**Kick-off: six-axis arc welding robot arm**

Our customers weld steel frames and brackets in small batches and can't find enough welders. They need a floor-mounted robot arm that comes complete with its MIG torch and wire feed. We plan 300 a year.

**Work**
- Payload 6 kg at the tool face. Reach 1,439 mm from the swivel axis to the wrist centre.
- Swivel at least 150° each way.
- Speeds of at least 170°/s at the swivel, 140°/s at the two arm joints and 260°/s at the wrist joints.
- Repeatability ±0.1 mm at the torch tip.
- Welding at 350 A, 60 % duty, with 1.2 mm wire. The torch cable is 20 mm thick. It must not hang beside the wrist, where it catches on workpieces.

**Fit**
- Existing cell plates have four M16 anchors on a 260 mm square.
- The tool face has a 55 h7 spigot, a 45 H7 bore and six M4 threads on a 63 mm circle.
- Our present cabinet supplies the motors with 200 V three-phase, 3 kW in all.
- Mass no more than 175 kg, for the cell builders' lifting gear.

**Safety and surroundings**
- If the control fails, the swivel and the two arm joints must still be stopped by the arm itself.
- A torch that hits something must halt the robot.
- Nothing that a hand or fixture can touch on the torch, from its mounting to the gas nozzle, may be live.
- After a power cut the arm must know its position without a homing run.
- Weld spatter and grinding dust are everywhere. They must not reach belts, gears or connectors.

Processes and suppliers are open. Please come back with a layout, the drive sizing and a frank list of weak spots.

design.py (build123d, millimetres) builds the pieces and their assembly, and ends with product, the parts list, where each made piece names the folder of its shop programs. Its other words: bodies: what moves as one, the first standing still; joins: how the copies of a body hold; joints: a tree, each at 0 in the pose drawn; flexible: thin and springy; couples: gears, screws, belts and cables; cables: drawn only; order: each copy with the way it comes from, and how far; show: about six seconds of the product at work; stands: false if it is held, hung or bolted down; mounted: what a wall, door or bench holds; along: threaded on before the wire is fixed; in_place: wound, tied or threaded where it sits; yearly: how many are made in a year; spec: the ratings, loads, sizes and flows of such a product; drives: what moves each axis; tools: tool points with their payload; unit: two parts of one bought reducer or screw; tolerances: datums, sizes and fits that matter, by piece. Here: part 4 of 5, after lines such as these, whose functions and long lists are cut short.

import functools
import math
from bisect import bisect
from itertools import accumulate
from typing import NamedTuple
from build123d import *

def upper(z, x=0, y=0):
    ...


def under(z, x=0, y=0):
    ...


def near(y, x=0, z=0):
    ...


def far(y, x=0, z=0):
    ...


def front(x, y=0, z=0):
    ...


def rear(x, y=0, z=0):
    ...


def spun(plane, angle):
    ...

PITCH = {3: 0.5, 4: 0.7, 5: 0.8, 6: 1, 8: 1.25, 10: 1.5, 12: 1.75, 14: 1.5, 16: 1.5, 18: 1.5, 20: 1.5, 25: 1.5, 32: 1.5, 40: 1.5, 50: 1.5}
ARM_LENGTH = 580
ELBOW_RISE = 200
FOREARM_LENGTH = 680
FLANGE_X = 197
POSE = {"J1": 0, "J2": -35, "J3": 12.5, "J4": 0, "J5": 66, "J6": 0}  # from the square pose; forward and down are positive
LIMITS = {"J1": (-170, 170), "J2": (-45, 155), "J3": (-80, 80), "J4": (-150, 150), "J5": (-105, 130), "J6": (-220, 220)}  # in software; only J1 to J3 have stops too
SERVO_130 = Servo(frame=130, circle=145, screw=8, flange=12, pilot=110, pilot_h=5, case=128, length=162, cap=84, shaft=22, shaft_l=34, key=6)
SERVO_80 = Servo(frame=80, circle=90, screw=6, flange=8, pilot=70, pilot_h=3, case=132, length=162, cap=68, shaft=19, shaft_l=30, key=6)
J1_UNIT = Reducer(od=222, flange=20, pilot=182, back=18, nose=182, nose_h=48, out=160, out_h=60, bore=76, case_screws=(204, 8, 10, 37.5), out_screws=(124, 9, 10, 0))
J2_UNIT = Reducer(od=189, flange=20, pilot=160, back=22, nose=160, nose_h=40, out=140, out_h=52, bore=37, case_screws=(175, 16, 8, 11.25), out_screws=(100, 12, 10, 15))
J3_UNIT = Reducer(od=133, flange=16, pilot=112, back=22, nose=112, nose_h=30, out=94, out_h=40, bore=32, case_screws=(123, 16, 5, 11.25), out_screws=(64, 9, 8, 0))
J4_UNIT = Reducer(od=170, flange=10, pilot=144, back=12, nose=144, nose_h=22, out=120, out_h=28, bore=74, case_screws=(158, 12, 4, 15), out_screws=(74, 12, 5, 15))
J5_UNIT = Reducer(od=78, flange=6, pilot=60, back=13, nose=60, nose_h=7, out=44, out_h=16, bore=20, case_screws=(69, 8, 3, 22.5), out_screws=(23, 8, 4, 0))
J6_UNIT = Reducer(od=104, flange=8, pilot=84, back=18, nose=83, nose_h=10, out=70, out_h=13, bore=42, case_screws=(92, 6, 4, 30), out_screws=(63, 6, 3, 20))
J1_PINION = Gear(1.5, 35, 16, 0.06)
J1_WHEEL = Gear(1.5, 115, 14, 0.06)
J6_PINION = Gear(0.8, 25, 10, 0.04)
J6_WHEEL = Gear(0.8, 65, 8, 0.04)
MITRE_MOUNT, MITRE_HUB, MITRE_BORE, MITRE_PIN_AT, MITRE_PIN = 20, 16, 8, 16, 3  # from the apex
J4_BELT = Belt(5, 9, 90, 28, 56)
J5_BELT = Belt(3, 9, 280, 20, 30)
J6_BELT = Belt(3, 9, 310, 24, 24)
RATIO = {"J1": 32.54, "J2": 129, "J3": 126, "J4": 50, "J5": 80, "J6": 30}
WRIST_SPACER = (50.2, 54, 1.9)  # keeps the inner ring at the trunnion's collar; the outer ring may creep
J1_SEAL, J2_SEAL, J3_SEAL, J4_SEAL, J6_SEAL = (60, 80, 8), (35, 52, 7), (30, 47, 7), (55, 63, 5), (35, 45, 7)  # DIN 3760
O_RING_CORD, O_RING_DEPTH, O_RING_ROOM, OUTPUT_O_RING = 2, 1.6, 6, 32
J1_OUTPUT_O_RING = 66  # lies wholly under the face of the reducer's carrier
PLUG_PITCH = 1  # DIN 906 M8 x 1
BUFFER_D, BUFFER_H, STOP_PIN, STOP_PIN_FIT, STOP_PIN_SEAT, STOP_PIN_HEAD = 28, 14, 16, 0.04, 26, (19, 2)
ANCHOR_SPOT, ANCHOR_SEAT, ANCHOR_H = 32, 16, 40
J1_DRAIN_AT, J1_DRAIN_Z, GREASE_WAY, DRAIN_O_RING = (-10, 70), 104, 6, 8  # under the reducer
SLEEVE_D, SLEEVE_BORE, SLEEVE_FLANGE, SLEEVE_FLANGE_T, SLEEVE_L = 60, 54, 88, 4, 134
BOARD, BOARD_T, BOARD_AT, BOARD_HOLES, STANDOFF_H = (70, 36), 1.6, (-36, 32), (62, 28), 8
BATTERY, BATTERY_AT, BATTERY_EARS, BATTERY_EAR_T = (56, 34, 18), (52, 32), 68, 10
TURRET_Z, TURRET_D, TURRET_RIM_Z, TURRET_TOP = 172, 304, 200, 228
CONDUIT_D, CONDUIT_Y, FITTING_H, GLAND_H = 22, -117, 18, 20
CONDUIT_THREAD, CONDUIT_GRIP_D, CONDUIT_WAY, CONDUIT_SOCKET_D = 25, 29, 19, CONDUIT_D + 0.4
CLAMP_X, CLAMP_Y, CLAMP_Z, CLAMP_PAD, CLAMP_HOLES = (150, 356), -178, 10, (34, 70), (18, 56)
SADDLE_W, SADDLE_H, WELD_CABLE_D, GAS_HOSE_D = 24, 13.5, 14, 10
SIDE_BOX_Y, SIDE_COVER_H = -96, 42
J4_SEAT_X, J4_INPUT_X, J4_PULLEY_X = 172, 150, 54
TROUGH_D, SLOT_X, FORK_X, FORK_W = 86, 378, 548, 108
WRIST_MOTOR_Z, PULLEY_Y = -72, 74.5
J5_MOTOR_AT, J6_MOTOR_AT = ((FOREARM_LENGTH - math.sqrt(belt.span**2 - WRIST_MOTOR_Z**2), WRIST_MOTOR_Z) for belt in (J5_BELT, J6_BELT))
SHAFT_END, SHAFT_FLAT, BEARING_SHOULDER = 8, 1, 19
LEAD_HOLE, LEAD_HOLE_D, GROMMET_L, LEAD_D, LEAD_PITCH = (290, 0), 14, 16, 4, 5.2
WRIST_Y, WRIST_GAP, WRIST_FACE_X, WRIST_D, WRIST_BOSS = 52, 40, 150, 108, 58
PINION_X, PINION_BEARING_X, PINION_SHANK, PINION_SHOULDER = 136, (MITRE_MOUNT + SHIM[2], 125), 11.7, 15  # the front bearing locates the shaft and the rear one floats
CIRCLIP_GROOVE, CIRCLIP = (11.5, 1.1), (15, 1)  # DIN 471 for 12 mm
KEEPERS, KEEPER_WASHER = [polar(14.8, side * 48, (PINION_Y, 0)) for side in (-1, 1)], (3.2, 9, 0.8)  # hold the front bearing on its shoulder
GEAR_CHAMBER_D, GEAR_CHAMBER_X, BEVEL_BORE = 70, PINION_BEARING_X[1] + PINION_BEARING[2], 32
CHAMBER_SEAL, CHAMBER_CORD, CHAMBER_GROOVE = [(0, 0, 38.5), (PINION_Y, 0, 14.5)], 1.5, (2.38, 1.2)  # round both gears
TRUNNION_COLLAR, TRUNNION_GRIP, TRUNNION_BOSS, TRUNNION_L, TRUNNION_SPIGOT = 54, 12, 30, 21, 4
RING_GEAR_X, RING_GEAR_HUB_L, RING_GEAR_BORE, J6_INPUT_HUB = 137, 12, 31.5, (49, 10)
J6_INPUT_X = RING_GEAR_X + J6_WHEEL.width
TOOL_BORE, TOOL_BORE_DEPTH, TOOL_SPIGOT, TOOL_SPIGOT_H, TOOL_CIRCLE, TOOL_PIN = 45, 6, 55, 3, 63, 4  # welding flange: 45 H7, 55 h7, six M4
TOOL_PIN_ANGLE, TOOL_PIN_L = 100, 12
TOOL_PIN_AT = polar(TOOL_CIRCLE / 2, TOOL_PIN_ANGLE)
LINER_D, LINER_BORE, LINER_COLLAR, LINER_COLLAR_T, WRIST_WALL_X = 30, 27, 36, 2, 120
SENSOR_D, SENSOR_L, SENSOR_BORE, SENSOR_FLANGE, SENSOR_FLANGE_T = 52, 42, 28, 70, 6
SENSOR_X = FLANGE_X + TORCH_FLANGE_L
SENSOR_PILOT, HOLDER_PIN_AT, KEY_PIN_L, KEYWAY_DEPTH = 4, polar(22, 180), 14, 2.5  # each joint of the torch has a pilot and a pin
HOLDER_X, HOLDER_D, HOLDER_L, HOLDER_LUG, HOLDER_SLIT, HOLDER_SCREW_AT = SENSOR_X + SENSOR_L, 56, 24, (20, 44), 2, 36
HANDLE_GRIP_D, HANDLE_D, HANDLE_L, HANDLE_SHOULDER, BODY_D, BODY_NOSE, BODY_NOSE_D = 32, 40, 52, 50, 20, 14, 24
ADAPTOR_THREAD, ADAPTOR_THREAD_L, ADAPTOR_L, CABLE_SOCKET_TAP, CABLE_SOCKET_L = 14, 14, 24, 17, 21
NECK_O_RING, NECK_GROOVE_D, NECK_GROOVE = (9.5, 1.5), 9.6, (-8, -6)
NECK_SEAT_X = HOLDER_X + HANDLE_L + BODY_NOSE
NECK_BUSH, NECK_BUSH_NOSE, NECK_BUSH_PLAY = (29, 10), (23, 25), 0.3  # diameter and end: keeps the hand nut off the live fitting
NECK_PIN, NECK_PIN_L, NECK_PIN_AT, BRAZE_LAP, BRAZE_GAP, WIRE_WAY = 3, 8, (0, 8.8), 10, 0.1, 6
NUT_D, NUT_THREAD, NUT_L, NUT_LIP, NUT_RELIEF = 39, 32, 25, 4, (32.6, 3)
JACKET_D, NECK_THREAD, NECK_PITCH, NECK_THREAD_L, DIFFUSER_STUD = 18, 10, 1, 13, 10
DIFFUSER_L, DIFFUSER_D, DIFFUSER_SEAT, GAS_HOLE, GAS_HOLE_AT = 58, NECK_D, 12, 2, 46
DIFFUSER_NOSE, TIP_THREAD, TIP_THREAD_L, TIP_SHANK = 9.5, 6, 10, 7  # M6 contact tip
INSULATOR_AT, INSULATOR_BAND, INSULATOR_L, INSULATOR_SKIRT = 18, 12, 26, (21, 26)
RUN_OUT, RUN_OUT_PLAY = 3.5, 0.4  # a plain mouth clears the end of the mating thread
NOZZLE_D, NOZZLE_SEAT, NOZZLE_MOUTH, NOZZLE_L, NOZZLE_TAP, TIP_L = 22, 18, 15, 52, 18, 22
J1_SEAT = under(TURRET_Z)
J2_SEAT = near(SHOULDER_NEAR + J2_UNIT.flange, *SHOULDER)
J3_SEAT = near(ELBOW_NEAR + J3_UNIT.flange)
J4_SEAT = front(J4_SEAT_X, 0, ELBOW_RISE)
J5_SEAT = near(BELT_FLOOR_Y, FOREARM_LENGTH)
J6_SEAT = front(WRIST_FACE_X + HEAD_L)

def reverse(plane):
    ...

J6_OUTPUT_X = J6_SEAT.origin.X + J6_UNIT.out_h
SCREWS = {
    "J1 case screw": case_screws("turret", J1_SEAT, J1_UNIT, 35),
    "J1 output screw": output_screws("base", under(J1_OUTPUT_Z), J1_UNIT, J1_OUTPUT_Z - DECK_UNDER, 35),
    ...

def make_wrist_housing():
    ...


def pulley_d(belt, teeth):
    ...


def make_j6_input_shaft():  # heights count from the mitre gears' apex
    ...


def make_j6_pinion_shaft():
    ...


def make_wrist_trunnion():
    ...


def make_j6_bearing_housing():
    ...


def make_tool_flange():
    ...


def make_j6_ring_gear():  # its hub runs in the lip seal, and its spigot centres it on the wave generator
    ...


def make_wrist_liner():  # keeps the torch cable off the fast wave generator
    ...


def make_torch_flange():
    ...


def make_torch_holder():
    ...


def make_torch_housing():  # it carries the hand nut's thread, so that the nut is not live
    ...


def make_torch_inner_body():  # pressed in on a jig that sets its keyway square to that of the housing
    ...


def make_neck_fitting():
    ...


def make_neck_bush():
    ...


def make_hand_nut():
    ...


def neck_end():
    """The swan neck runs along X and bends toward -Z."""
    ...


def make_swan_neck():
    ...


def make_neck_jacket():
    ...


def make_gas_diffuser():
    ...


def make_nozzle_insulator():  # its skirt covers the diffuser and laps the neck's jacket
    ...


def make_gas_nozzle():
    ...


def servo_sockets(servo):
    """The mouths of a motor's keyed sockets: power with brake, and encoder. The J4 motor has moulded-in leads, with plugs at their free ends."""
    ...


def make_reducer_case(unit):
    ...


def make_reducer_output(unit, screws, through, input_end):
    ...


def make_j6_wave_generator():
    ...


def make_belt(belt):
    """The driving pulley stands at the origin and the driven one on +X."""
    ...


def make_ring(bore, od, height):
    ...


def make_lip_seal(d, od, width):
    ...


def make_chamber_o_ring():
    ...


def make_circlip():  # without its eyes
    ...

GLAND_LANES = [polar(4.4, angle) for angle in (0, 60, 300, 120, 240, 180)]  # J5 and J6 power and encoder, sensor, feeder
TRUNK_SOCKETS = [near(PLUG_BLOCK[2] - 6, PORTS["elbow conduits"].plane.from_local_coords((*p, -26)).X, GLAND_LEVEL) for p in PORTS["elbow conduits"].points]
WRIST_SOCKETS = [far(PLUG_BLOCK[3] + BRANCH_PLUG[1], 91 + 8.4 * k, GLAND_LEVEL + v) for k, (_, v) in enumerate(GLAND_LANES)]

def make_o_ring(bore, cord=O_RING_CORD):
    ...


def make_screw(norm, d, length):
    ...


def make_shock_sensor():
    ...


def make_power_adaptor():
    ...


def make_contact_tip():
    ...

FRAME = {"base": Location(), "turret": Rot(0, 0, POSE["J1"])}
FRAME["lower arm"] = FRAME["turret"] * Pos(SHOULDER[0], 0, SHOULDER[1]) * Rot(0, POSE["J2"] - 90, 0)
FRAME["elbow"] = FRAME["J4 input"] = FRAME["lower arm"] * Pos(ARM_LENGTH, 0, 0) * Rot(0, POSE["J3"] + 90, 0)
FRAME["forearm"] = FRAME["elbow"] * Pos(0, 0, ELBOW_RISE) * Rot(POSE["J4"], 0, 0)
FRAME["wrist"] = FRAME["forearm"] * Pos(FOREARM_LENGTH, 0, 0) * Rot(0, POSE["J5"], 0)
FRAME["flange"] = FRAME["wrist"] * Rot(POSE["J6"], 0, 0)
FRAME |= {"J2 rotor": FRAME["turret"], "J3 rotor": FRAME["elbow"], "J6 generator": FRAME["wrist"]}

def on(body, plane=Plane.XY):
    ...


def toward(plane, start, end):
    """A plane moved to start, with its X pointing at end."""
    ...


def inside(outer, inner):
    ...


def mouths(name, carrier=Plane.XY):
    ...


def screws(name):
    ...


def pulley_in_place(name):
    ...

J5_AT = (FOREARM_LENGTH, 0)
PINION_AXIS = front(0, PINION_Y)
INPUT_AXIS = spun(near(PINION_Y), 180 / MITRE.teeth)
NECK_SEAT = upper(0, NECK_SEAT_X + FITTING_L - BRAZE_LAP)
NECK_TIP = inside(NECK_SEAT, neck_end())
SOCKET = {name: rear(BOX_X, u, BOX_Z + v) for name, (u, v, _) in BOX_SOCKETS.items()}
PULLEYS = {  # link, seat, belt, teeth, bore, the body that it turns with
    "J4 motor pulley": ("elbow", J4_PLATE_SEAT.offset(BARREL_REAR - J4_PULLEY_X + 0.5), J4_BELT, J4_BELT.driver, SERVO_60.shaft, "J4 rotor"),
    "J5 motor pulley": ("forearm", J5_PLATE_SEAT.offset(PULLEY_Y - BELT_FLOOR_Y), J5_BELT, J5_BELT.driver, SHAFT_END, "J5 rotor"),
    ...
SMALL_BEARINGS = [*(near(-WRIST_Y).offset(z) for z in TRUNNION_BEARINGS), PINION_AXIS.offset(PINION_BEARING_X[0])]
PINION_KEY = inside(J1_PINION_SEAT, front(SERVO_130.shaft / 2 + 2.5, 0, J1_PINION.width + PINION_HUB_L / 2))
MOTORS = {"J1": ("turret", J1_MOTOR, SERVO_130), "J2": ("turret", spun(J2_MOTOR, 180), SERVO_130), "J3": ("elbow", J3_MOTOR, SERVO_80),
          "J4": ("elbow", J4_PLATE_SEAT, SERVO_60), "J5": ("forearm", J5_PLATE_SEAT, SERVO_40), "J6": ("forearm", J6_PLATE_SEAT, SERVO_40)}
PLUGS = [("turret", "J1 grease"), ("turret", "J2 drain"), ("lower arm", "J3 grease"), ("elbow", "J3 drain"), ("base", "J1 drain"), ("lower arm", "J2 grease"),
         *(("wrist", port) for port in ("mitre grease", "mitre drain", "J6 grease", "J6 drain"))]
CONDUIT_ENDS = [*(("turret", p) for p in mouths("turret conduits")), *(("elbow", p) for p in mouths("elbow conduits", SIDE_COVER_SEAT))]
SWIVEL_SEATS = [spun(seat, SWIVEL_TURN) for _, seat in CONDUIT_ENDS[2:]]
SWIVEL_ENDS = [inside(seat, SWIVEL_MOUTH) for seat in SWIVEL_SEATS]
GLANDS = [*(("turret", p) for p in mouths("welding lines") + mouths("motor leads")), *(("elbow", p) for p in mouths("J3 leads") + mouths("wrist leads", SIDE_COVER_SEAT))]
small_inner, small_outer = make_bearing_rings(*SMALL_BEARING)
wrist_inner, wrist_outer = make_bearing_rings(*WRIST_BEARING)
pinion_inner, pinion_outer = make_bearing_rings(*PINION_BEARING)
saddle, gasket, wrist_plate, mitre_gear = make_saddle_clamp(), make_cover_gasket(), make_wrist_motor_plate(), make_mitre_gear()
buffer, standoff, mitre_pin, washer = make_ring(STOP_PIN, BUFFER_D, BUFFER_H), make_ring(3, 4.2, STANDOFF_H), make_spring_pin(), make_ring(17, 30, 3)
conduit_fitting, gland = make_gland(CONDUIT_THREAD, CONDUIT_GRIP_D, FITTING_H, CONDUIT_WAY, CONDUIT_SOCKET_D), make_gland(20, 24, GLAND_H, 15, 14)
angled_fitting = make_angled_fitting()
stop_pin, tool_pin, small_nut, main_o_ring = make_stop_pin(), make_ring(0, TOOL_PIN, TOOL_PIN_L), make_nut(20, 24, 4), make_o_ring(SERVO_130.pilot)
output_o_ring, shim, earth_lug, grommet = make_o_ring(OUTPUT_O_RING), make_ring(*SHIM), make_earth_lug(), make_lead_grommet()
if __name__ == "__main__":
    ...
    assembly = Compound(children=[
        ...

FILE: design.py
        pulley_in_place("J6 input pulley"),  # J6 input pulley-1
        *[on(link, inside(seat, front(bore / 2 - SHAFT_FLAT + 3, 0, (belt.width + 3) / 2))) * make_screw("ISO4026", 3, 3) for link, seat, belt, _, bore, _ in PULLEYS.values()],  # Pulley set screw
        on("forearm", toward(near(PULLEY_Y + 6), J5_MOTOR_AT, J5_AT)) * make_belt(J5_BELT),  # J5 belt-1
        on("forearm", toward(near(-PULLEY_Y - 6), J6_MOTOR_AT, J5_AT)) * make_belt(J6_BELT),  # J6 belt-1
        on("wrist") * make_wrist_housing(),  # Wrist housing-1
        on("wrist", near(-WRIST_GAP / 2)) * make_ring(0, BEVEL_BORE, 4),  # Sealing cap-1
        on("wrist", near(-WRIST_Y)) * make_wrist_trunnion(),  # Wrist trunnion-1
        on("wrist", INPUT_AXIS) * make_j6_input_shaft(),  # J6 input shaft-1
        *[on("wrist", seat) * shim for seat in (near(-WRIST_Y - TRUNNION_L), INPUT_AXIS.offset(MITRE_MOUNT), PINION_AXIS.offset(MITRE_MOUNT))],  # Shim ring
        on("wrist", PINION_AXIS) * make_j6_pinion_shaft(),  # J6 pinion shaft-1
        *[on("wrist", axis) * mitre_gear for axis in (INPUT_AXIS, PINION_AXIS)],  # Mitre gear
        *[on("wrist", inside(axis, front(-MITRE_HUB / 2, 0, MITRE_PIN_AT))) * mitre_pin for axis in (INPUT_AXIS, PINION_AXIS)],  # Mitre gear pin
        *[on("wrist", seat) * small_inner for seat in SMALL_BEARINGS],  # Small bearing inner ring
        *[on("wrist", seat) * small_outer for seat in SMALL_BEARINGS],  # Small bearing outer ring
        on("wrist", PINION_AXIS.offset(PINION_BEARING_X[1])) * pinion_inner,  # Pinion bearing inner ring-1
        on("wrist", PINION_AXIS.offset(PINION_BEARING_X[1])) * pinion_outer,  # Pinion bearing outer ring-1
        on("wrist", PINION_AXIS.offset(PINION_BEARING_X[1] - CIRCLIP[1])) * make_circlip(),  # Pinion circlip-1
        *[on("wrist", front(GEAR_CHAMBER_X, *p)) * make_ring(*KEEPER_WASHER) for p in KEEPERS],  # Keeper washer
        on("wrist", near(-FORK_W / 2)) * wrist_inner,  # Wrist bearing inner ring-1
        on("wrist", near(-FORK_W / 2)) * wrist_outer,  # Wrist bearing outer ring-1
        on("wrist", near(-WRIST_Y)) * make_ring(*WRIST_SPACER),  # Wrist bearing spacer-1
        on("wrist", front(GEAR_CHAMBER_X - J6_SEAL[2])) * make_lip_seal(*J6_SEAL),  # J6 lip seal-1
        on("wrist", front(WRIST_FACE_X - CHAMBER_GROOVE[1] / 2)) * make_chamber_o_ring(),  # Chamber O-ring-1
        on("wrist", front(WRIST_FACE_X)) * make_j6_bearing_housing(),  # J6 bearing housing-1
        on("wrist", J6_SEAT.offset(-J6_UNIT.back - O_RING_DEPTH / 2)) * make_o_ring(J6_UNIT.pilot - 2 * O_RING_CORD),  # J6 case O-ring-1
        on("wrist", J6_SEAT) * make_reducer_case(J6_UNIT),  # J6 reducer case-1
        on("flange", J6_SEAT) * make_reducer_output(J6_UNIT, "J6 output screw", LINER_D + 0.3, 6),  # J6 reducer output-1
        on("wrist", J6_SEAT) * make_j6_wave_generator(),  # J6 wave generator-1
        on("wrist", front(RING_GEAR_X)) * make_j6_ring_gear(),  # J6 ring gear-1
        on("flange", rear(J6_OUTPUT_X)) * make_wrist_liner(),  # Wrist liner-1
        on("flange", front(FLANGE_X)) * make_tool_flange(),  # Tool flange-1
        *[on("flange", front(x - TOOL_PIN_L / 2, *p)) * tool_pin for x, p in ((FLANGE_X, TOOL_PIN_AT), (SENSOR_X, TOOL_PIN_AT), (HOLDER_X, HOLDER_PIN_AT))],  # Tool pin
        on("flange", far(HOLDER_D / 2 - KEY_PIN_L, HOLDER_X + HOLDER_L / 2)) * make_ring(0, TOOL_PIN, KEY_PIN_L),  # Torch key pin-1
        on("flange", front(FLANGE_X)) * make_torch_flange(),  # Torch flange-1
        on("flange", front(SENSOR_X)) * make_shock_sensor(),  # Shock sensor-1
        on("flange", front(HOLDER_X)) * make_torch_holder(),  # Torch holder-1
        on("flange", front(HOLDER_X)) * make_torch_housing(),  # Torch housing-1
        on("flange", front(HOLDER_X)) * make_torch_inner_body(),  # Torch inner body-1
        on("flange", front(HOLDER_X)) * make_power_adaptor(),  # Power adaptor-1
        on("flange", front(NECK_SEAT_X + sum(NECK_GROOVE) / 2)) * make_o_ring(*NECK_O_RING),  # Neck O-ring-1
        on("flange", front(NECK_SEAT_X)) * make_neck_fitting(),  # Neck fitting-1
        on("flange", front(NECK_SEAT_X - NECK_PIN_L / 2, *NECK_PIN_AT)) * make_ring(0, NECK_PIN, NECK_PIN_L),  # Neck pin-1
        on("flange", front(NECK_SEAT_X)) * make_neck_bush(),  # Neck bush-1
        on("flange", front(NECK_SEAT_X + NECK_BUSH[1] + NUT_LIP - NUT_L)) * make_hand_nut(),  # Hand nut-1
        on("flange", NECK_SEAT) * make_swan_neck(),  # Swan neck-1
        on("flange", NECK_SEAT) * make_neck_jacket(),  # Neck jacket-1
        on("flange", NECK_TIP) * make_gas_diffuser(),  # Gas diffuser-1
        on("flange", NECK_TIP.offset(INSULATOR_AT)) * make_nozzle_insulator(),  # Nozzle insulator-1
        on("flange", NECK_TIP.offset(INSULATOR_AT + INSULATOR_BAND)) * make_gas_nozzle(),  # Gas nozzle-1
        on("flange", NECK_TIP.offset(DIFFUSER_L)) * make_contact_tip(),  # Contact tip-1
        on("turret", PINION_KEY.offset(5)) * make_screw("ISO4026", 5, 5),  # Pinion set screw-1
        *[on(link, mouths(port)[0]) * make_screw("ISO4026", 8, 8) for link, port in PLUGS],  # Grease plug
        *[on(link, spun(seat, 90)) * conduit_fitting for link, seat in CONDUIT_ENDS[:2]],  # Conduit fitting
        *[on("elbow", seat) * angled_fitting for seat in SWIVEL_SEATS],  # Angled conduit fitting
        *[on(link, seat) * gland for link, seat in GLANDS],  # Cable gland
        *screws("J1 case screw"),  # J1 case screw
        *screws("J1 output screw"),  # J1 output screw
        *screws("J1 motor screw"),  # J1 motor screw
        *screws("Sleeve screw"),  # Sleeve screw
        *screws("Dog screw"),  # Dog screw
        *screws("Near box screw"),  # Near box screw
        *screws("Far box screw"),  # Far box screw
        *screws("Base earth screw"),  # Base earth screw
        *screws("Board screw"),  # Board screw
        *screws("Battery screw"),  # Battery screw
        *screws("Lid screw"),  # Lid screw
        *screws("J2 case screw"),  # J2 case screw
        *screws("J2 output screw"),  # J2 output screw
        *screws("Cap screw"),  # Cap screw
        *screws("J2 motor screw"),  # J2 motor screw
        *screws("J2 draw bolt"),  # J2 draw bolt
        *screws("Clamp screw"),  # Clamp screw
        *screws("J3 case screw"),  # J3 case screw
        *screws("J3 output screw"),  # J3 output screw
        *screws("J3 motor screw"),  # J3 motor screw
        *screws("J3 draw bolt"),  # J3 draw bolt
        *screws("J4 case screw"),  # J4 case screw
        *screws("J4 output screw"),  # J4 output screw
        *screws("J4 motor screw"),  # J4 motor screw
        *screws("J4 plate screw, thread lock"),  # J4 plate screw, thread lock
        *screws("Drive tube screw"),  # Drive tube screw
        *screws("J4 pulley screw"),  # J4 pulley screw
        *screws("Rear cover screw"),  # Rear cover screw
        *screws("Side cover screw"),  # Side cover screw
        *screws("Plug block screw"),  # Plug block screw
        *screws("Bracket screw, thread lock"),  # Bracket screw, thread lock
        *screws("Feeder screw"),  # Feeder screw
        *screws("J5 case screw"),  # J5 case screw
        *screws("J5 output screw"),  # J5 output screw
        *screws("J5 motor screw"),  # J5 motor screw
        *screws("J6 motor screw"),  # J6 motor screw
        *screws("J5 plate screw, thread lock"),  # J5 plate screw, thread lock
        *screws("J6 plate screw, thread lock"),  # J6 plate screw, thread lock
        *screws("Near cover screw"),  # Near cover screw
        *screws("Far cover screw"),  # Far cover screw
        *screws("Trunnion screw"),  # Trunnion screw
        *screws("Head screw"),  # Head screw
        *screws("Ring gear screw"),  # Ring gear screw
        *screws("Keeper screw, thread lock"),  # Keeper screw, thread lock
        *screws("J6 output screw"),  # J6 output screw
        *screws("Tool screw"),  # Tool screw
        *screws("Sensor screw"),  # Sensor screw
        *screws("Holder screw"),  # Holder screw
        *screws("Holder clamp screw"),  # Holder clamp screw
    ])


# The product


def copies(*names):
    """A piece's name stands for its first copy, and a set of screws for all of them."""
    return [copy for n in names for copy in ([f"{n}-{k + 1}" for k in range(len(SCREWS[n].points))] if n in SCREWS else [n if n.rpartition("-")[2].isdigit() or n[0] == "@" else f"{n}-1"])]


def numbered(name, *numbers):
    return [f"{name}-{k}" for k in numbers]


def point(link, p):
    return [round(v, 4) for v in (FRAME[link] * Pos(p)).position]


def heading(link, way):
    return [round(v, 7) for v in (FRAME[link] * Pos(way)).position - FRAME[link].position]


def hinge(name, link, moves, plane):
    joint = {"name": name, "type": "hinge", "on": link, "moves": moves, "at": point(link, plane.origin), "axis": heading(link, plane.z_dir)}
    return joint | ({"range": [end - POSE[name] for end in LIMITS[name]]} if name in LIMITS else {})


def put(link, way, travel, *names):
    return {"put": copies(*names), "from": heading(link, way), "travel": travel}


def first(*names):
    return {"put": copies(*names)}


def drive_in(*names):
    return [put(SCREWS[n].body, SCREWS[n].plane.z_dir, SCREWS[n].length + 12, n) for n in names]


def fit_glands(name, seats, *numbers):
    return [put(seats[k - 1][0], seats[k - 1][1].z_dir, 12, f"{name}-{k}") for k in numbers]


def aside(name, steps, link, way, travel):
    return [{"group": name, "steps": steps}, put(link, way, travel, "@" + name)]


def rings(kind, k):
    return f"{kind} bearing inner ring-{k}", f"{kind} bearing outer ring-{k}"


def made(name, material, finish, **more):
    return {name: {"folder": name.lower().replace(" ", "_"), "material": material, "finish": finish, **more}}


def bought(what, material, finish, grams, *thread_list):
    return {"bought": what, "material": material, "finish": finish, "grams": grams} | ({"threads": list(thread_list)} if thread_list else {})


def thread(d, start, end, male=False):
    return {"male": male, "d": d, "pitch": PITCH[d], "from": list(start), "to": list(end)}


def tapped_for(name, plane):
    s = SCREWS[name]
    return [thread(s.d, plane.from_local_coords(p), plane.from_local_coords((*p, -s.thread_depth))) for p in s.points]


def cable(d, finish, *legs):
    """A cable along legs of (link, corner, corner, ...), with every corner rounded as widely as its neighbours allow."""
    corners = [(link, Vector(point(link, p))) for link, *points in legs for p in points]
    runs = [b[1] - a[1] for a, b in zip(corners, corners[1:])]
    turns = [0, *(math.tan(math.radians(a.get_angle(b)) / 2) + 1e-6 for a, b in zip(runs, runs[1:])), 0]
    through = [(*corners[0], runs[0])]
    for k in range(1, len(runs)):
        reach = turns[k] * min(runs[k - 1].length / (turns[k - 1] + turns[k]), runs[k].length / (turns[k] + turns[k + 1]), 12 * d)
        through += [(corners[k][0], corners[k][1] + run.normalized() * side * reach, run) for run, side in ((runs[k - 1], -1), (runs[k], 1))]
    through.append((*corners[-1], runs[-1]))
    through = [p for k, p in enumerate(through) if k == 0 or (p[1] - through[k - 1][1]).length > 1]
    return {"d": d, "finish": finish, "through": [[link, [round(v, 2) for v in p], [round(v, 4) for v in run.normalized()]] for link, p, run in through]}


def along(plane, *heights, at=(0, 0)):
    return [plane.from_local_coords((*at, h)) for h in heights]


def from_base(socket, lane, at=(0, 0)):
    """From a socket of the connector box to the foot of the J1 sleeve."""
    start = along(SOCKET[socket], -12, -50, at=at)
    return "base", *start, (-130, 0.6 * start[0].Y, start[0].Z - 4), (-72, lane[1], 26 - 0.6 * lane[0]), (*lane, 26 - 0.6 * lane[0])


def from_block(socket, *heights):
    return along(inside(near(SIDE_BOX_Y), socket), *heights)

def through_gland(k, reach):
    """From a socket on top of the plug block out through the side cover's gland."""
    start, end = from_block(WRIST_SOCKETS[k], 0)[0], along(GLANDS[5][1], reach, at=GLAND_LANES[k])[0]
    return start, (start.X, start.Y, end.Z), end


def wrist_lead(axis, k, side, lane, exit_lane):
    """A wrist motor's power or encoder lead: through the J4 guide pipe, a grommet, and under the belt."""
    shift = (k - 0.5) * LEAD_PITCH
    x, (y, z) = LEAD_HOLE[0] + side * shift, lane
    return cable(LEAD_D, BLACK, ("elbow", *through_gland(k + 1 + side, 64), (4, y, ELBOW_RISE + z + shift), (40, y, ELBOW_RISE + z + shift)),
                 ("forearm", (230, exit_lane[0], exit_lane[1] + shift), *((x, side * y, 0) for y in (19, 44, 55, 69)), *to_motor(axis, k, 16)))


def to_motor(axis, k, reach):
    _, seat, servo = MOTORS[axis]
    return along(inside(seat, servo_sockets(servo)[k]), reach, 0)


UP, DOWN, NEAR, FAR, AHEAD, BEHIND = (0, 0, 1), (0, 0, -1), (0, -1, 0), (0, 1, 0), (1, 0, 0), (-1, 0, 0)
WHITE, BLACK = "#e6e9ec paint", "black rubber"
ALLOY, BAR, IRON, SHEET, GEAR_STEEL, BRASS = "aluminium A356", "aluminium 6061-T6", "ductile iron", "steel DC01", "case-hardening steel 16MnCr5", "brass C360"
SERVO_NAME = "AC servo motor 200 V {} W, {} N m rated, {} N m peak, {} rpm, {} mm flange, with shaft seal, 24 V holding brake {} N m and 17-bit absolute encoder"
MAIN_SERVO, J3_SERVO = SERVO_NAME.format(1500, 7.2, 21.5, 3500, 130, 12), SERVO_NAME.format(750, 2.4, 7.2, 5000, 80, 3.2)
J4_SERVO, WRIST_SERVO = SERVO_NAME.format(400, 1.27, 3.8, 6000, 60, 1.3), SERVO_NAME.format(150, 0.48, 1.43, 6000, 40, 0.48)
J1_REDUCER = "hollow cycloidal reducer, size 50C, 32.54 to 1, 490 N m, with centre gear, angular contact bearings and seal"
J2_REDUCER = "cycloidal reducer, size 80N, 129 to 1, 784 N m, with input gear, angular contact bearings and seal"
J3_REDUCER = "cycloidal reducer, size 25N, 126 to 1, 245 N m, with input gear, angular contact bearings and seal"
J4_REDUCER = "strain wave reducer, flat hollow unit 40, 50 to 1, 96 N m, bore 55, with crossed roller bearing"
J5_REDUCER = "strain wave reducer, flat unit 20, 80 to 1, 24 N m, with input shaft and crossed roller bearing"
J6_REDUCER = "strain wave reducer, large bore hollow unit 25, 30 to 1, 15 N m, bore 30, with crossed roller bearing and seals"
WELD_LANE = (CLAMP_Y - SADDLE_H / 2, CLAMP_Z - (SADDLE_W - WELD_CABLE_D) / 2)
GAS_LANE = (CLAMP_Y - GAS_HOSE_D / 2, CLAMP_Z + (SADDLE_W - GAS_HOSE_D) / 2)
TORCH_BOW = [(384, 0), (490, -88), (FOREARM_LENGTH - 26, 52)]  # slack for a straight wrist

product = {
    "name": "Six-axis arc welding robot arm",
    "yearly": 300,
    "pieces": {
        **made("Base", IRON, WHITE),
        **made("Turret", IRON, WHITE),
        **made("Lower arm", ALLOY, WHITE),
        **made("Elbow housing", ALLOY, WHITE),
        **made("Forearm", ALLOY, WHITE),
        **made("Wrist housing", ALLOY, WHITE),
        **made("Near forearm cover", ALLOY, WHITE),
        **made("Far forearm cover", ALLOY, WHITE),
        **made("Elbow rear cover", ALLOY, WHITE),
        **made("Elbow side cover", ALLOY, WHITE),
        **made("Cover gasket", "silicone", "light grey rubber"),
        **made("Rear cover gasket", "rubber NBR", BLACK),
        **made("Side cover gasket", "rubber NBR", BLACK),
        **made("Lid gasket", "rubber NBR", BLACK),
        **made("Box gasket", "foam", "light grey rubber"),
        **made("J2 clamp ring", "steel C45", "blackened steel"),
        **made("J3 clamp ring", "steel C45", "blackened steel"),
        **made("J5 clamp ring", "steel C45", "blackened steel"),
        **made("Stop pin", "alloy steel 42CrMo4", "blackened steel"),
        **made("Connector box", SHEET, WHITE),
        **made("Turret lid", SHEET, WHITE),
        **made("Saddle clamp", SHEET, "zinc steel"),
        **made("Feeder bracket", "mild steel S235", WHITE),
        **made("J4 motor plate", "mild steel S235", "zinc steel"),
        **made("Wrist motor plate", "mild steel S235", "zinc steel"),
        **made("Shoulder cap", BAR, WHITE),
        **made("Stop dog", "steel C45", WHITE),
        **made("Cable sleeve", "steel C45", "blackened steel"),
        **made("J1 pinion", GEAR_STEEL, "steel"),
        **made("J4 drive tube", BAR, "aluminium"),
        **made("J4 hollow pulley", BAR, "aluminium"),
        **made("J4 guide pipe", "acetal (POM)", "black plastic"),
        **made("J6 input shaft", "alloy steel 42CrMo4", "steel"),
        **made("J6 pinion shaft", GEAR_STEEL, "steel"),
        **made("J6 ring gear", GEAR_STEEL, "steel"),
        **made("Wrist trunnion", "aluminium 7075-T6", "aluminium"),
        **made("Wrist liner", "acetal (POM)", "black plastic"),
        **made("J6 bearing housing", BAR, WHITE),
        **made("Tool flange", "steel C45", "steel"),
        **made("Torch flange", BAR, "black paint"),
        **made("Torch holder", BAR, "aluminium"),
        **made("Torch housing", "phenolic laminate", "black plastic", threads=[thread(NUT_THREAD, (0, 0, HANDLE_SHOULDER + RUN_OUT), (0, 0, HANDLE_L + BODY_NOSE), True)]),
        **made("Torch inner body", BRASS, "brass"),
        **made("Neck bush", "phenolic laminate", "black plastic"),
        **made("Neck fitting", BRASS, "brass"),
        **made("Hand nut", BRASS, "brass", threads=[thread(NUT_THREAD, (0, 0, 0), (0, 0, NUT_L - NUT_LIP - NUT_RELIEF[1]))]),
        **made("Swan neck", "copper", "copper", threads=[thread(NECK_THREAD, *along(neck_end(), 0, -NECK_THREAD_L)) | {"pitch": NECK_PITCH}]),
        **made("Battery board", "FR4", "green plastic"),
        "Main servo motor": bought(MAIN_SERVO, "steel", "black paint", 5800),
        "Main servo rotor": bought(MAIN_SERVO, "steel", "steel", 1900, *tapped_for("J2 draw bolt", upper(SERVO_130.shaft_l))),
        "J3 servo motor": bought(J3_SERVO, "steel", "black paint", 2400),
        "J3 servo rotor": bought(J3_SERVO, "steel", "steel", 800, *tapped_for("J3 draw bolt", upper(SERVO_80.shaft_l))),
        "J4 servo motor": bought(J4_SERVO, "steel", "black paint", 1250),
        "J4 servo rotor": bought(J4_SERVO, "steel", "steel", 400),
        "Wrist servo motor": bought(WRIST_SERVO, "steel", "black paint", 600),
        "Wrist servo rotor": bought(WRIST_SERVO, "steel", "steel", 160),
        "J1 reducer case": bought(J1_REDUCER, "alloy steel", "blackened steel", 5000),
        "J1 reducer output": bought(J1_REDUCER, "alloy steel", "steel", 8200, *tapped_for("J1 output screw", upper(J1_UNIT.out_h))),
        "J1 centre gear": bought(J1_REDUCER, "hardened alloy steel", "steel", 1900),
        "J2 reducer case": bought(J2_REDUCER, "alloy steel", "blackened steel", 3100),
        "J2 reducer output": bought(J2_REDUCER, "alloy steel", "steel", 6200, *tapped_for("J2 output screw", upper(J2_UNIT.out_h))),
        "J2 input gear": bought(J2_REDUCER, "alloy steel", "steel", 350),
        "J3 reducer case": bought(J3_REDUCER, "alloy steel", "blackened steel", 1400),
        "J3 reducer output": bought(J3_REDUCER, "alloy steel", "steel", 2400, *tapped_for("J3 output screw", upper(J3_UNIT.out_h))),
        "J3 input gear": bought(J3_REDUCER, "alloy steel", "steel", 230),
        "J4 reducer case": bought(J4_REDUCER, "alloy steel", "blackened steel", 1400),
        "J4 reducer output": bought(J4_REDUCER, "alloy steel", "steel", 1500, *tapped_for("J4 output screw", upper(J4_UNIT.out_h))),
        "J4 wave generator": bought(J4_REDUCER, "alloy steel", "steel", 600, *tapped_for("Drive tube screw", under(J4_INPUT_X - J4_SEAT_X))),
        "J5 reducer case": bought(J5_REDUCER, "alloy steel", "blackened steel", 260),
        "J5 reducer output": bought(J5_REDUCER, "alloy steel", "steel", 320, *tapped_for("J5 output screw", upper(J5_UNIT.out_h))),
        "J5 wave generator": bought(J5_REDUCER, "alloy steel", "steel", 50),
        "J6 reducer case": bought(J6_REDUCER, "alloy steel", "blackened steel", 450),
        "J6 reducer output": bought(J6_REDUCER, "alloy steel", "steel", 650, *tapped_for("J6 output screw", upper(J6_UNIT.out_h))),
        "J6 wave generator": bought(J6_REDUCER, "alloy steel", "steel", 200, *tapped_for("Ring gear screw", under(J6_INPUT_X - J6_SEAT.origin.X))),
        **{name: bought(f"timing pulley HTD {belt.pitch}M, {teeth} teeth, {belt.width} mm belt, D bore {bore}", "aluminium 6061", "aluminium", round(pulley_d(belt, teeth) ** 2 * belt.width / 380),
                        thread(3, (pulley_d(belt, teeth) / 2, 0, (belt.width + 3) / 2), (bore / 2 - SHAFT_FLAT, 0, (belt.width + 3) / 2)))
           for name, (_, _, belt, teeth, bore, _) in PULLEYS.items()},
        **{name: bought(f"timing belt HTD {belt.pitch}M, {belt.width} wide, endless, {belt.teeth * belt.pitch} long, {belt.teeth} teeth", "rubber", BLACK, round(belt.teeth * belt.pitch**2 * belt.width / 1300)) | {"flexible": True}
           for name, belt in (("J4 belt", J4_BELT), ("J5 belt", J5_BELT), ("J6 belt", J6_BELT))},
        "Mitre gear": bought("mitre bevel gear, module 1, 20 teeth, bore 8, case hardened 58 HRC", "hardened alloy steel", "steel", 16),
        "Small bearing inner ring": {"bought": "BEARING 6900"},
        "Small bearing outer ring": {"bought": "BEARING 6900"},
        "Pinion bearing inner ring": {"bought": "BEARING 6901"},
        "Pinion bearing outer ring": {"bought": "BEARING 6901"},
        "Pinion circlip": bought("external circlip DIN 471 for a 12 mm shaft", "spring steel", "blackened steel", 0.5) | {"flexible": True},
        "Keeper washer": bought("large washer ISO 7093 for M3", "steel", "zinc steel", 0.4),
        "Wrist bearing inner ring": bought("thin section bearing 50 x 65 x 7, radial, C3, 6.1 kN", "bearing steel", "ground steel", 21),
        "Wrist bearing outer ring": bought("thin section bearing 50 x 65 x 7, radial, C3, 6.1 kN", "bearing steel", "ground steel", 31),
        "Tube bearing inner ring": bought("thin section bearing 70 x 90 x 10, radial, C3, 11.9 kN", "bearing steel", "ground steel", 55),
        "Tube bearing outer ring": bought("thin section bearing 70 x 90 x 10, radial, C3, 11.9 kN", "bearing steel", "ground steel", 80),
        **{f"{axis} lip seal": bought("rotary shaft seal {} x {} x {}, type A, nbr".format(*size), "rubber NBR", BLACK, size[0] // 2)
           for axis, size in (("J1", J1_SEAL), ("J2", J2_SEAL), ("J3", J3_SEAL), ("J4", J4_SEAL), ("J6", J6_SEAL))},
        **{f"{name} O-ring": {"bought": f"ORING {bore}x{O_RING_CORD}"} for name, bore in (
            ("Main motor", SERVO_130.pilot), ("J3 motor", SERVO_80.pilot), ("Sleeve", SLEEVE_D), ("Output", OUTPUT_O_RING), ("Drain", DRAIN_O_RING), ("J6 case", J6_UNIT.pilot - 2 * O_RING_CORD),
            ("J1 output", J1_OUTPUT_O_RING), ("J1 case", J1_UNIT.pilot), ("J2 case", J2_UNIT.pilot - 2 * O_RING_CORD), ("J3 case", J3_UNIT.pilot - 2 * O_RING_CORD))},
        "Neck O-ring": {"bought": "ORING {}x{}".format(*NECK_O_RING)},
        "Chamber O-ring": bought("nitrile O-ring, bore 79, cord 1.5, laid in its groove", "rubber NBR", BLACK, 0.6),
        "Shim ring": bought("bearing spacer shim 10 x 13.5 x 1.5", "steel", "steel", 1),
        "Wrist bearing spacer": bought("bearing spacer shim 50 x 54 x 1.9", "steel", "steel", 5),
        "Sealing cap": bought("end cover seal 32 x 4, nbr on steel", "rubber NBR", BLACK, 7),
        "Stop buffer": bought(f"urethane stop bush {BUFFER_D} x {BUFFER_H}, bore {STOP_PIN}, 95 Shore A", "polyurethane", "light grey plastic", 7),
        "Motor power socket": bought("keyed circular panel socket M50, 400 V, 9 contacts of 35 A, 24 contacts of 13 A and a leading earth contact for 6 mm2", "aluminium", "nickel", 170, thread(50, (0, 0, 0), (0, 0, -12), True)),
        "Power socket nut": bought("panel nut of the M50 socket, 55 across flats, 5 high", "brass", "nickel", 30, thread(50, (0, 0, 0), (0, 0, 5))),
        "Plug block": bought("modular connector frame with keyed plugs for two trunks and ten leads, power contacts 400 V 16 A, screened signal contacts", "PC V0", "grey plastic", 70),
        "Lid plug": bought("rubber blanking plug for a 12 mm hole", "rubber", BLACK, 1),
        "Zero hole plug": bought("rubber blanking plug for a 4 mm hole", "rubber", BLACK, 0.2),
        "Encoder socket": bought("keyed circular panel socket M40, 40 contacts, 50 V 3 A", "aluminium", "nickel", 100, thread(40, (0, 0, 0), (0, 0, -12), True)),
        "Welding socket": bought("insulated welding panel socket M20, 350 A", "brass", "black plastic", 70, thread(20, (0, 0, 0), (0, 0, -12), True)),
        "Gas coupling": bought("bulkhead gas coupling M20 for 10 mm hose", "brass", "brass", 60, thread(20, (0, 0, 0), (0, 0, -12), True)),
        "Large lock nut": bought("panel nut of the M40 socket, 46 across flats, 5 high", "brass", "nickel", 26, thread(40, (0, 0, 0), (0, 0, 5))),
        "Small lock nut": bought("panel nut of the M20 socket, 24 across flats, 4 high", "brass", "nickel", 6, thread(20, (0, 0, 0), (0, 0, 4))),
        "Conduit fitting": bought("conduit gland M25x1.5 for 22 mm conduit", "PA6", "black plastic", 20, thread(CONDUIT_THREAD, (0, 0, 0), (0, 0, -8), True)),
        "Angled conduit fitting": bought("45 degree swivel conduit gland M25x1.5 for 22 mm conduit", "PA6", "black plastic", 25, thread(CONDUIT_THREAD, (0, 0, 0), (0, 0, -8), True)),
        "Cable gland": bought("cable gland M20x1.5, with a split sealing insert bored to suit its leads", "PA6", "light grey plastic", 10, thread(20, (0, 0, 0), (0, 0, -8), True)),
        "Battery socket": bought("keyed two-pin battery socket for circuit boards, 2.5 mm pitch", "PA6", "light grey plastic", 0.5),
        "Encoder battery": bought("lithium encoder backup pack 3.6 V, two ER14505 cells in a holder, with plug", "ABS", "blue plastic", 55,
                                  *(thread(4, (side * BATTERY_EARS / 2, 0, 0), (side * BATTERY_EARS / 2, 0, BATTERY_EAR_T)) for side in (-1, 1))),
        "Wire feeder": bought("four-roll wire feeder 24 V 80 W with gas valve and insulating foot, 0.8 to 1.2 mm wire", "aluminium", "black paint", 3400, *tapped_for("Feeder screw", under(0))),
        "Shock sensor": bought("hollow torch shock sensor, gives way at 12 N m, 24 V break contact", "aluminium", "aluminium", 280, *tapped_for("Holder screw", upper(SENSOR_L))),
        "Power adaptor": bought("power adaptor M14x1.5, 350 A, sold crimped on the torch cable", "brass", "brass", 60, thread(ADAPTOR_THREAD, (0, 0, 0), (0, 0, ADAPTOR_THREAD_L), True)),
        "Neck jacket": bought("insulating sleeve for torch necks, silicone on glass braid, bore 15, wall 1.5", "silicone", BLACK, 12) | {"flexible": True},
        "Gas diffuser": bought("MIG tip holder with gas holes, 350 A, stud M10x1, for M6 tips", "copper", "copper", 55, thread(NECK_THREAD, (0, 0, 0), (0, 0, -DIFFUSER_STUD), True) | {"pitch": NECK_PITCH},
                               thread(DIFFUSER_SEAT, (0, 0, INSULATOR_AT + RUN_OUT), (0, 0, INSULATOR_AT + INSULATOR_L), True), thread(TIP_THREAD, (0, 0, DIFFUSER_L), (0, 0, DIFFUSER_L - TIP_THREAD_L))),
        "Nozzle insulator": bought("MIG nozzle insulator, 350 A, glass-bonded mica for 500 C, with both threads in brass inserts", "ceramic", "#e6dfc8 plastic", 32,
                                   thread(DIFFUSER_SEAT, (0, 0, RUN_OUT), (0, 0, INSULATOR_L)), thread(NOZZLE_SEAT, (0, 0, INSULATOR_BAND + RUN_OUT), (0, 0, INSULATOR_L), True)),
        "Gas nozzle": bought("MIG gas nozzle, 350 A, screw-on, 15 mm mouth", "copper", "nickel", 65, thread(NOZZLE_SEAT, (0, 0, RUN_OUT), (0, 0, NOZZLE_TAP))),
        "Contact tip": bought("MIG contact tip M6 for 1.2 mm wire", "copper", "copper", 9, thread(TIP_THREAD, (0, 0, 0), (0, 0, -TIP_SHANK), True)),
        "Floor anchor": bought("expansion anchor M16, drawn from the floor up", "steel", "zinc steel", 60, thread(16, (0, 0, 0), (0, 0, ANCHOR_H), True) | {"pitch": 2}),
        "Anchor nut": {"bought": "ISO4032 M16", "finish": "zinc steel"},
        "Anchor washer": {"bought": "ISO7089 M16", "finish": "blackened steel"},
        "Earth screw": {"bought": "ISO4762 M6x16"},  # the paint is masked under the lugs
        "Earth lug": bought("bare ring terminal 6 mm2, M6", "copper, tinned", "tin", 2.4),
        "Lead grommet": bought("split rubber cable grommet for a 14 mm hole and two 4 mm leads", "rubber", BLACK, 2),
        "Earth nut": {"bought": "ISO4032 M6"},
        "Board standoff": {"bought": f"STANDOFF M3x{STANDOFF_H}"},
        "Mitre gear pin": bought(f"slotted spring pin ISO 8752 {MITRE_PIN} x {MITRE_HUB}, heavy duty, 6.32 kN", "spring steel", "oiled spring steel", 0.5) | {"flexible": True},
        "Tool pin": {"bought": f"ISO2338 {TOOL_PIN}x{TOOL_PIN_L}"},
        "Torch key pin": {"bought": f"ISO2338 {TOOL_PIN}x{KEY_PIN_L}"},
        "Neck pin": {"bought": f"ISO2338 {NECK_PIN}x{NECK_PIN_L}"},
        "Pulley set screw": {"bought": "ISO4026 M3x3"},
        "Pinion set screw": {"bought": "ISO4026 M5x5"},
        "Grease plug": bought("taper screw plug DIN906 M8x1, steel, hexagon socket 4", "steel", "blackened steel", 2.5, thread(8, (0, 0, 0), (0, 0, -8), True) | {"pitch": PLUG_PITCH}),
        **{name: {"bought": f"{s.norm} M{s.d}x{s.length}", "finish": "zinc steel"} for name, s in SCREWS.items()},
    },
    "bodies": {body: copies(*names, *(name for name, s in SCREWS.items() if s.body == body))
               + [copy for k, (name, pulley) in enumerate(PULLEYS.items()) if pulley[5] == body for copy in (f"{name}-1", f"Pulley set screw-{k + 1}")] for body, names in {
        "base": ["Base", "J1 reducer output"],
        "turret": ["Turret", "Turret lid", "Lid gasket", "Lid plug", "Stop dog", "J1 reducer case", "J1 case O-ring", "J1 lip seal", "J2 reducer case", "J2 case O-ring", "J2 lip seal", *numbered("Main servo motor", 1, 2), *numbered("Main motor O-ring", 1, 2),
                   *numbered("Stop buffer", 2, 3), *numbered("Stop pin", 2, 3), *numbered("Grease plug", 1, 2), *numbered("Conduit fitting", 1, 2), *numbered("Cable gland", 1, 2, 3, 4)],
        "lower arm": ["Lower arm", "J2 reducer output", "J3 reducer output", *numbered("Saddle clamp", 1, 2), *numbered("Output O-ring", 1, 2), "Shoulder cap", "J2 clamp ring", "J3 clamp ring", *numbered("Grease plug", 3, 6)],
        "elbow": ["Elbow housing", "J3 reducer case", "J3 case O-ring", "J3 servo motor", "J3 motor O-ring", "J3 lip seal", "J4 reducer case", "Tube bearing outer ring", "J4 servo motor", "J4 motor plate", "J4 belt",
                  "Elbow rear cover", "Elbow side cover", "Feeder bracket", "Wire feeder", "Grease plug-4", *numbered("Stop buffer", 4, 5), *numbered("Angled conduit fitting", 1, 2), *numbered("Cable gland", 5, 6),
                  "Rear cover gasket", "Side cover gasket", "J4 lip seal", "Plug block", *numbered("Stop pin", 4, 5)],
        "forearm": ["Forearm", "J4 reducer output", "J4 guide pipe", "Near forearm cover", "Far forearm cover", "J5 reducer case", "J5 belt", "J6 belt", "Zero hole plug",
                    "Wrist bearing outer ring-1", *(f"{name}-{k}" for name in ("Cover gasket", "Lead grommet", "Wrist servo motor", "Wrist motor plate") for k in (1, 2))],
        "wrist": ["Wrist housing", "J5 reducer output", "J5 clamp ring", "Sealing cap", "Wrist trunnion", "J6 bearing housing", "J6 lip seal", "Chamber O-ring", "J6 case O-ring", "J6 reducer case",
                  "Wrist bearing inner ring", "Wrist bearing spacer", "Pinion bearing outer ring", *numbered("Small bearing outer ring", 1, 2, 3), *numbered("Keeper washer", 1, 2), *numbered("Grease plug", 7, 8, 9, 10)],
        "flange": ["Tool flange", "J6 reducer output", "Wrist liner", *numbered("Tool pin", 1, 2, 3), "Torch flange", "Shock sensor", "Torch holder", "Torch key pin", "Torch housing", "Torch inner body",
                   "Neck fitting", "Neck pin", "Neck bush", "Hand nut", "Swan neck", "Neck jacket", "Gas diffuser", "Nozzle insulator", "Gas nozzle", "Contact tip", "Power adaptor", "Neck O-ring"],
        "J1 input": ["J1 centre gear"],
        "J1 rotor": ["Main servo rotor-1", "J1 pinion", "Pinion set screw"],
        "J2 rotor": ["Main servo rotor-2", "J2 input gear"],
        "J3 rotor": ["J3 servo rotor", "J3 input gear"],
        "J4 input": ["J4 wave generator", "J4 drive tube", "J4 hollow pulley", "Tube bearing inner ring"],
        "J4 rotor": ["J4 servo rotor"],
        "J5 input": ["J5 wave generator"],
        "J5 rotor": ["Wrist servo rotor-1"],
        "J6 generator": ["J6 wave generator", "J6 ring gear"],
        "J6 pinion": ["J6 pinion shaft", "Shim ring-3", "Mitre gear-2", "Mitre gear pin-2", "Small bearing inner ring-3", "Pinion bearing inner ring", "Pinion circlip"],
        "J6 input": ["J6 input shaft", *numbered("Shim ring", 1, 2), "Mitre gear-1", "Mitre gear pin-1", *numbered("Small bearing inner ring", 1, 2)],
        "J6 rotor": ["Wrist servo rotor-2"],
    }.items()},
    "joins": [
        *([ring, f"{seat}-1", "press"] for kind, k, *seats in (
            ("Small", 1, "J6 input shaft", "Wrist trunnion"), ("Small", 2, "J6 input shaft", "Wrist trunnion"), ("Small", 3, "J6 pinion shaft"),
            ("Pinion", 1, "J6 pinion shaft", "Wrist housing"), ("Wrist", 1, "Wrist trunnion", "Forearm")) for ring, seat in zip(rings(kind, k), seats)),
        *([f"Stop pin-{k + 1}", f"{link}-1", "press"] for k, link in enumerate(("Base", "Turret", "Turret", "Elbow housing", "Elbow housing"))),
        *([grommet, "Forearm-1", "press"] for grommet in numbered("Lead grommet", 1, 2)),
        *([standoff, "Connector box-1", "press"] for standoff in numbered("Board standoff", 1, 2, 3, 4)),
        *([*copies(a, b), "press"] for a, b in (
            ("Tube bearing inner ring", "J4 drive tube"), ("Tube bearing outer ring", "Elbow housing"), ("J1 lip seal", "Turret"), ("J2 lip seal", "Turret"), ("J3 lip seal", "Elbow housing"),
            ("J6 lip seal", "Wrist housing"), ("Sealing cap", "Wrist housing"), ("Mitre gear pin-1", "J6 input shaft"), ("Mitre gear pin-2", "J6 pinion shaft"),
            ("J4 lip seal", "Elbow rear cover"), ("Lid plug", "Turret lid"), ("Zero hole plug", "Forearm"), ("Torch key pin", "Torch holder"),
            ("Tool pin", "Tool flange"), ("Tool pin-2", "Shock sensor"), ("Tool pin-3", "Shock sensor"), ("Neck pin", "Neck fitting"), ("Torch inner body", "Torch housing"))),
        ["Box gasket-1", "Base-1", "glue"],
        *([socket, "Battery board-1", "solder"] for socket in numbered("Battery socket", 1, 2)),
        ["Torch housing-1", "Torch holder-1", "clamp"],
        ["Swan neck-1", "Neck fitting-1", "solder"],  # silver-brazed with a torch
    ],
    "joints": [
        hinge("J1", "base", "turret", upper(TURRET_Z)),
        hinge("J2", "turret", "lower arm", reverse(J2_SEAT)),
        hinge("J3", "lower arm", "elbow", far(J3_SEAT.origin.Y, ARM_LENGTH)),
        hinge("J4", "elbow", "forearm", J4_SEAT),
        hinge("J5", "forearm", "wrist", far(0, *J5_AT)),
        hinge("J6", "wrist", "flange", J6_SEAT),
        hinge("J1 input", "turret", "J1 input", J1_SEAT),
        hinge("J4 input", "elbow", "J4 input", reverse(J4_SEAT)),
        hinge("J5 input", "forearm", "J5 input", reverse(J5_SEAT)),
        hinge("J6 pinion", "wrist", "J6 pinion", PINION_AXIS.offset(PINION_BEARING_X[0])),
        hinge("J6 input", "wrist", "J6 input", near(-WRIST_Y)),
        hinge("J6 generator", "wrist", "J6 generator", J6_SEAT),
        *(hinge(f"{axis} rotor", link, f"{axis} rotor", seat) for axis, (link, seat, _) in MOTORS.items()),
    ],
    "couples": [
        {"follows": "J1 input", "drive": "J1", "ratio": -RATIO["J1"], "between": copies("J1 centre gear", "J1 reducer output"), "unit": True},
        {"follows": "J1 rotor", "drive": "J1 input", "ratio": -J1_WHEEL.teeth / J1_PINION.teeth, "between": copies("J1 pinion", "J1 centre gear")},
        {"follows": "J2 rotor", "drive": "J2", "ratio": -RATIO["J2"], "between": copies("J2 input gear", "J2 reducer output"), "unit": True},
        {"follows": "J3 rotor", "drive": "J3", "ratio": RATIO["J3"], "between": copies("J3 input gear", "J3 reducer output"), "unit": True},
        {"follows": "J4 input", "drive": "J4", "ratio": RATIO["J4"], "between": copies("J4 wave generator", "J4 reducer output"), "unit": True},
        {"follows": "J4 rotor", "drive": "J4 input", "between": copies("J4 motor pulley", "J4 hollow pulley"), "belt": "J4 belt-1"},
        {"follows": "J5 input", "drive": "J5", "ratio": -RATIO["J5"], "between": copies("J5 wave generator", "J5 reducer output"), "unit": True},
        {"follows": "J5 rotor", "drive": "J5 input", "between": copies("J5 motor pulley", "J5 input pulley"), "belt": "J5 belt-1"},
        {"follows": "J6 generator", "drive": "J6", "ratio": -RATIO["J6"], "between": copies("J6 wave generator", "J6 reducer output"), "unit": True},
        {"follows": "J6 pinion", "drive": "J6 generator", "ratio": -J6_WHEEL.teeth / J6_PINION.teeth, "between": copies("J6 pinion shaft", "J6 ring gear")},
        {"follows": "J6 input", "drive": "J6 pinion", "ratio": -1, "between": numbered("Mitre gear", 1, 2)},
        {"follows": "J6 rotor", "drive": "J6 input", "between": copies("J6 motor pulley", "J6 input pulley"), "belt": "J6 belt-1"},
    ],
    # No rating is above the reducer's, or the motor's through its gearing: cycloidal 80 %, J5 70 %, and the sealed hollow units less their drag, 1.8 N m at the input of J4 and 0.6 at that of J6.
    # The amplifiers hold each axis to its peak. The play of the J6 gears lies ahead of the reducer, and is 1.4 minutes of arc at the flange.
    "drives": [
        {"joint": "J1", "by": ["Main servo motor-1", "Main servo rotor-1"], "rated": 490, "peak": 1225, "speed": 190, "brake": True},
        {"joint": "J2", "by": ["Main servo motor-2", "Main servo rotor-2"], "rated": 740, "peak": 1960, "speed": 160, "brake": True},
        {"joint": "J3", "by": ["J3 servo motor-1", "J3 servo rotor-1"], "rated": 240, "peak": 612, "speed": 235, "brake": True},
        {"joint": "J4", "by": ["J4 servo motor-1", "J4 servo rotor-1"], "rated": 30, "peak": 124, "speed": 294, "brake": True},
        {"joint": "J5", "by": ["Wrist servo motor-1", "Wrist servo rotor-1"], "rated": 24, "peak": 51, "speed": 294, "brake": True},
        {"joint": "J6", "by": ["Wrist servo motor-2", "Wrist servo rotor-2"], "rated": 11, "peak": 24, "speed": 427, "brake": True, "with": "J5"},
    ],
    "tools": [{"on": "Tool flange-1", "at": point("flange", (FLANGE_X, 0, 0)), "payload_kg": 6}],
    # Rails, all from the cabinet and the welder through the connector box:
    #   200 V three-phase from six amplifiers, motor power socket: on its 35 A contacts J1 and J2 8.5 A (25 A for 3 s, 1.25 mm2) and J3 4.5 A (13 A, 0.75 mm2);
    #     on its 13 A contacts J4 2.6 A (8 A, 0.5 mm2), J5 and J6 1.6 A (5 A, 0.3 mm2)
    #   24 V 4 A from the brake relays, motor power socket: six brakes, each in its motor's power lead
    #   5 V 1.2 A and six serial pairs to the amplifiers' inputs, encoder socket: six absolute encoders
    #   3.6 V 0.3 mA from the battery board, joined at the encoder socket: keeps the encoders' turn counts; a diode behind each battery socket bars charging, and 100 ohms hold a short to 36 mA
    #   24 V 5 A from the welder's feeder driver, motor power socket: feeder motor and gas valve
    #   24 V 10 mA from the safety relay, encoder socket: the shock sensor's break contact
    #   350 A at 60 % duty, welding socket: 50 mm2 cable, feeder, torch cable, neck, contact tip; it returns by the work lead
    #   Protective earth, motor power socket: 6 mm2 to the box and the base, and a core in each motor's lead to turret, elbow and forearm
    # Mains breaker and the fuses of all rails are in the cabinet. Lines that run on through a fitting or branch there are drawn in lengths that meet in it
    # Both trunks end in plugs on the elbow's plug block; from it each of J3 to J6 has a power lead and an encoder lead, the feeder a power lead and the sensor a signal lead.
    # The stop buttons on cabinet and pendant open the safety relay, which cuts the amplifiers, drops the brakes and ends the arc.
    "cables": [
        # Power and signal trunks for J3 to J6, feeder and sensor: base to the turret's conduit fittings
        cable(12, BLACK, from_base("power", (4, 0)), ("turret", (4, 0, 268), (-46, -70, 270), (-46, -117, 291), along(CONDUIT_ENDS[1][1], 4)[0])),
        cable(10, BLACK, from_base("signal", (16, -6)), ("turret", (16, -6, 250), (-30, -60, 290), (-26, -117, 322), along(CONDUIT_ENDS[0][1], 4)[0])),
        # The two conduits, over the shoulder and through the lower arm
        cable(CONDUIT_D, BLACK, ("turret", *along(CONDUIT_ENDS[0][1], FITTING_H, 103)), ("lower arm", (20, -156, 12), (170, -130, 12), (440, -138, 12)), ("elbow", *along(SWIVEL_ENDS[1], 155, 0))),
        cable(CONDUIT_D, BLACK, ("turret", *along(CONDUIT_ENDS[1][1], FITTING_H, 125)), ("lower arm", (10, -156, -12), (170, -130, -12), (440, -138, -12)), ("elbow", *along(SWIVEL_ENDS[0], 175, 0))),
        # Welding cable and gas hose, outside the lower arm to the feeder
        cable(WELD_CABLE_D, "#2c3430 rubber", from_base("weld", (-8, -16)), ("turret", (-8, -16, 256), (-92, -20, 267), *along(GLANDS[0][1], -54, 40), (-114, -190, 326), (-20, -204, 304), (50, -190, 342), (92, -186, 430)),
              ("lower arm", (84, *WELD_LANE), (400, *WELD_LANE), (440, -224, 48), (520, -126, 90), (610, -100, 112)), ("elbow", (-168, 0, 80), (-196, -29, 173), (-111, -29, 173))),
        cable(GAS_HOSE_D, "#b9cbd6 rubber", from_base("gas", (-18, -5)), ("turret", (-18, -5, 250), (-62, -36, 290), *along(GLANDS[1][1], -40, 36), (-92, -180, 342), (-20, -198, 320), (40, -187, 353), (78, -184, 432)),
              ("lower arm", (88, *GAS_LANE), (400, *GAS_LANE), (474, -182, 52), (620, -150, 56)), ("elbow", (-50, -120, 130), (-36, -112, 172), (-36, -70, 172))),
        # J1 and J2 motors: power with brake, and encoder
        *(cable(6, BLACK, from_base(socket, lane, (-11, 4)), ("turret", (*lane, 270), (-58, -52, 274 + 7 * k), *along(GLANDS[2][1], -44, 34, at=(3.2 - 6.4 * k, 0)), (-146 - 8 * k, 100, 372), *to_motor("J1", 1 - k, 30 + 14 * k)))
          for k, (socket, lane) in enumerate((("power", (-8, 16)), ("signal", (-14, 10))))),
        *(cable(6, BLACK, from_base(socket, lane, (11, 4)), ("turret", (*lane, 256), (1 - 7 * k, -54, 306), *along(GLANDS[3][1], -54, 90, at=(3.2 - 6.4 * k, 0)), *to_motor("J2", k, 70)))
          for k, (socket, lane) in enumerate((("power", (10, 16)), ("signal", (2, 18))))),
        # The trunks' ends, from the elbow's conduit fittings to the plug block
        *(cable(d, BLACK, ("elbow", *along(SWIVEL_ENDS[k], 0, -18), *along(SWIVEL_SEATS[k], -26), *from_block(TRUNK_SOCKETS[k], 0))) for k, d in enumerate((12, 10))),
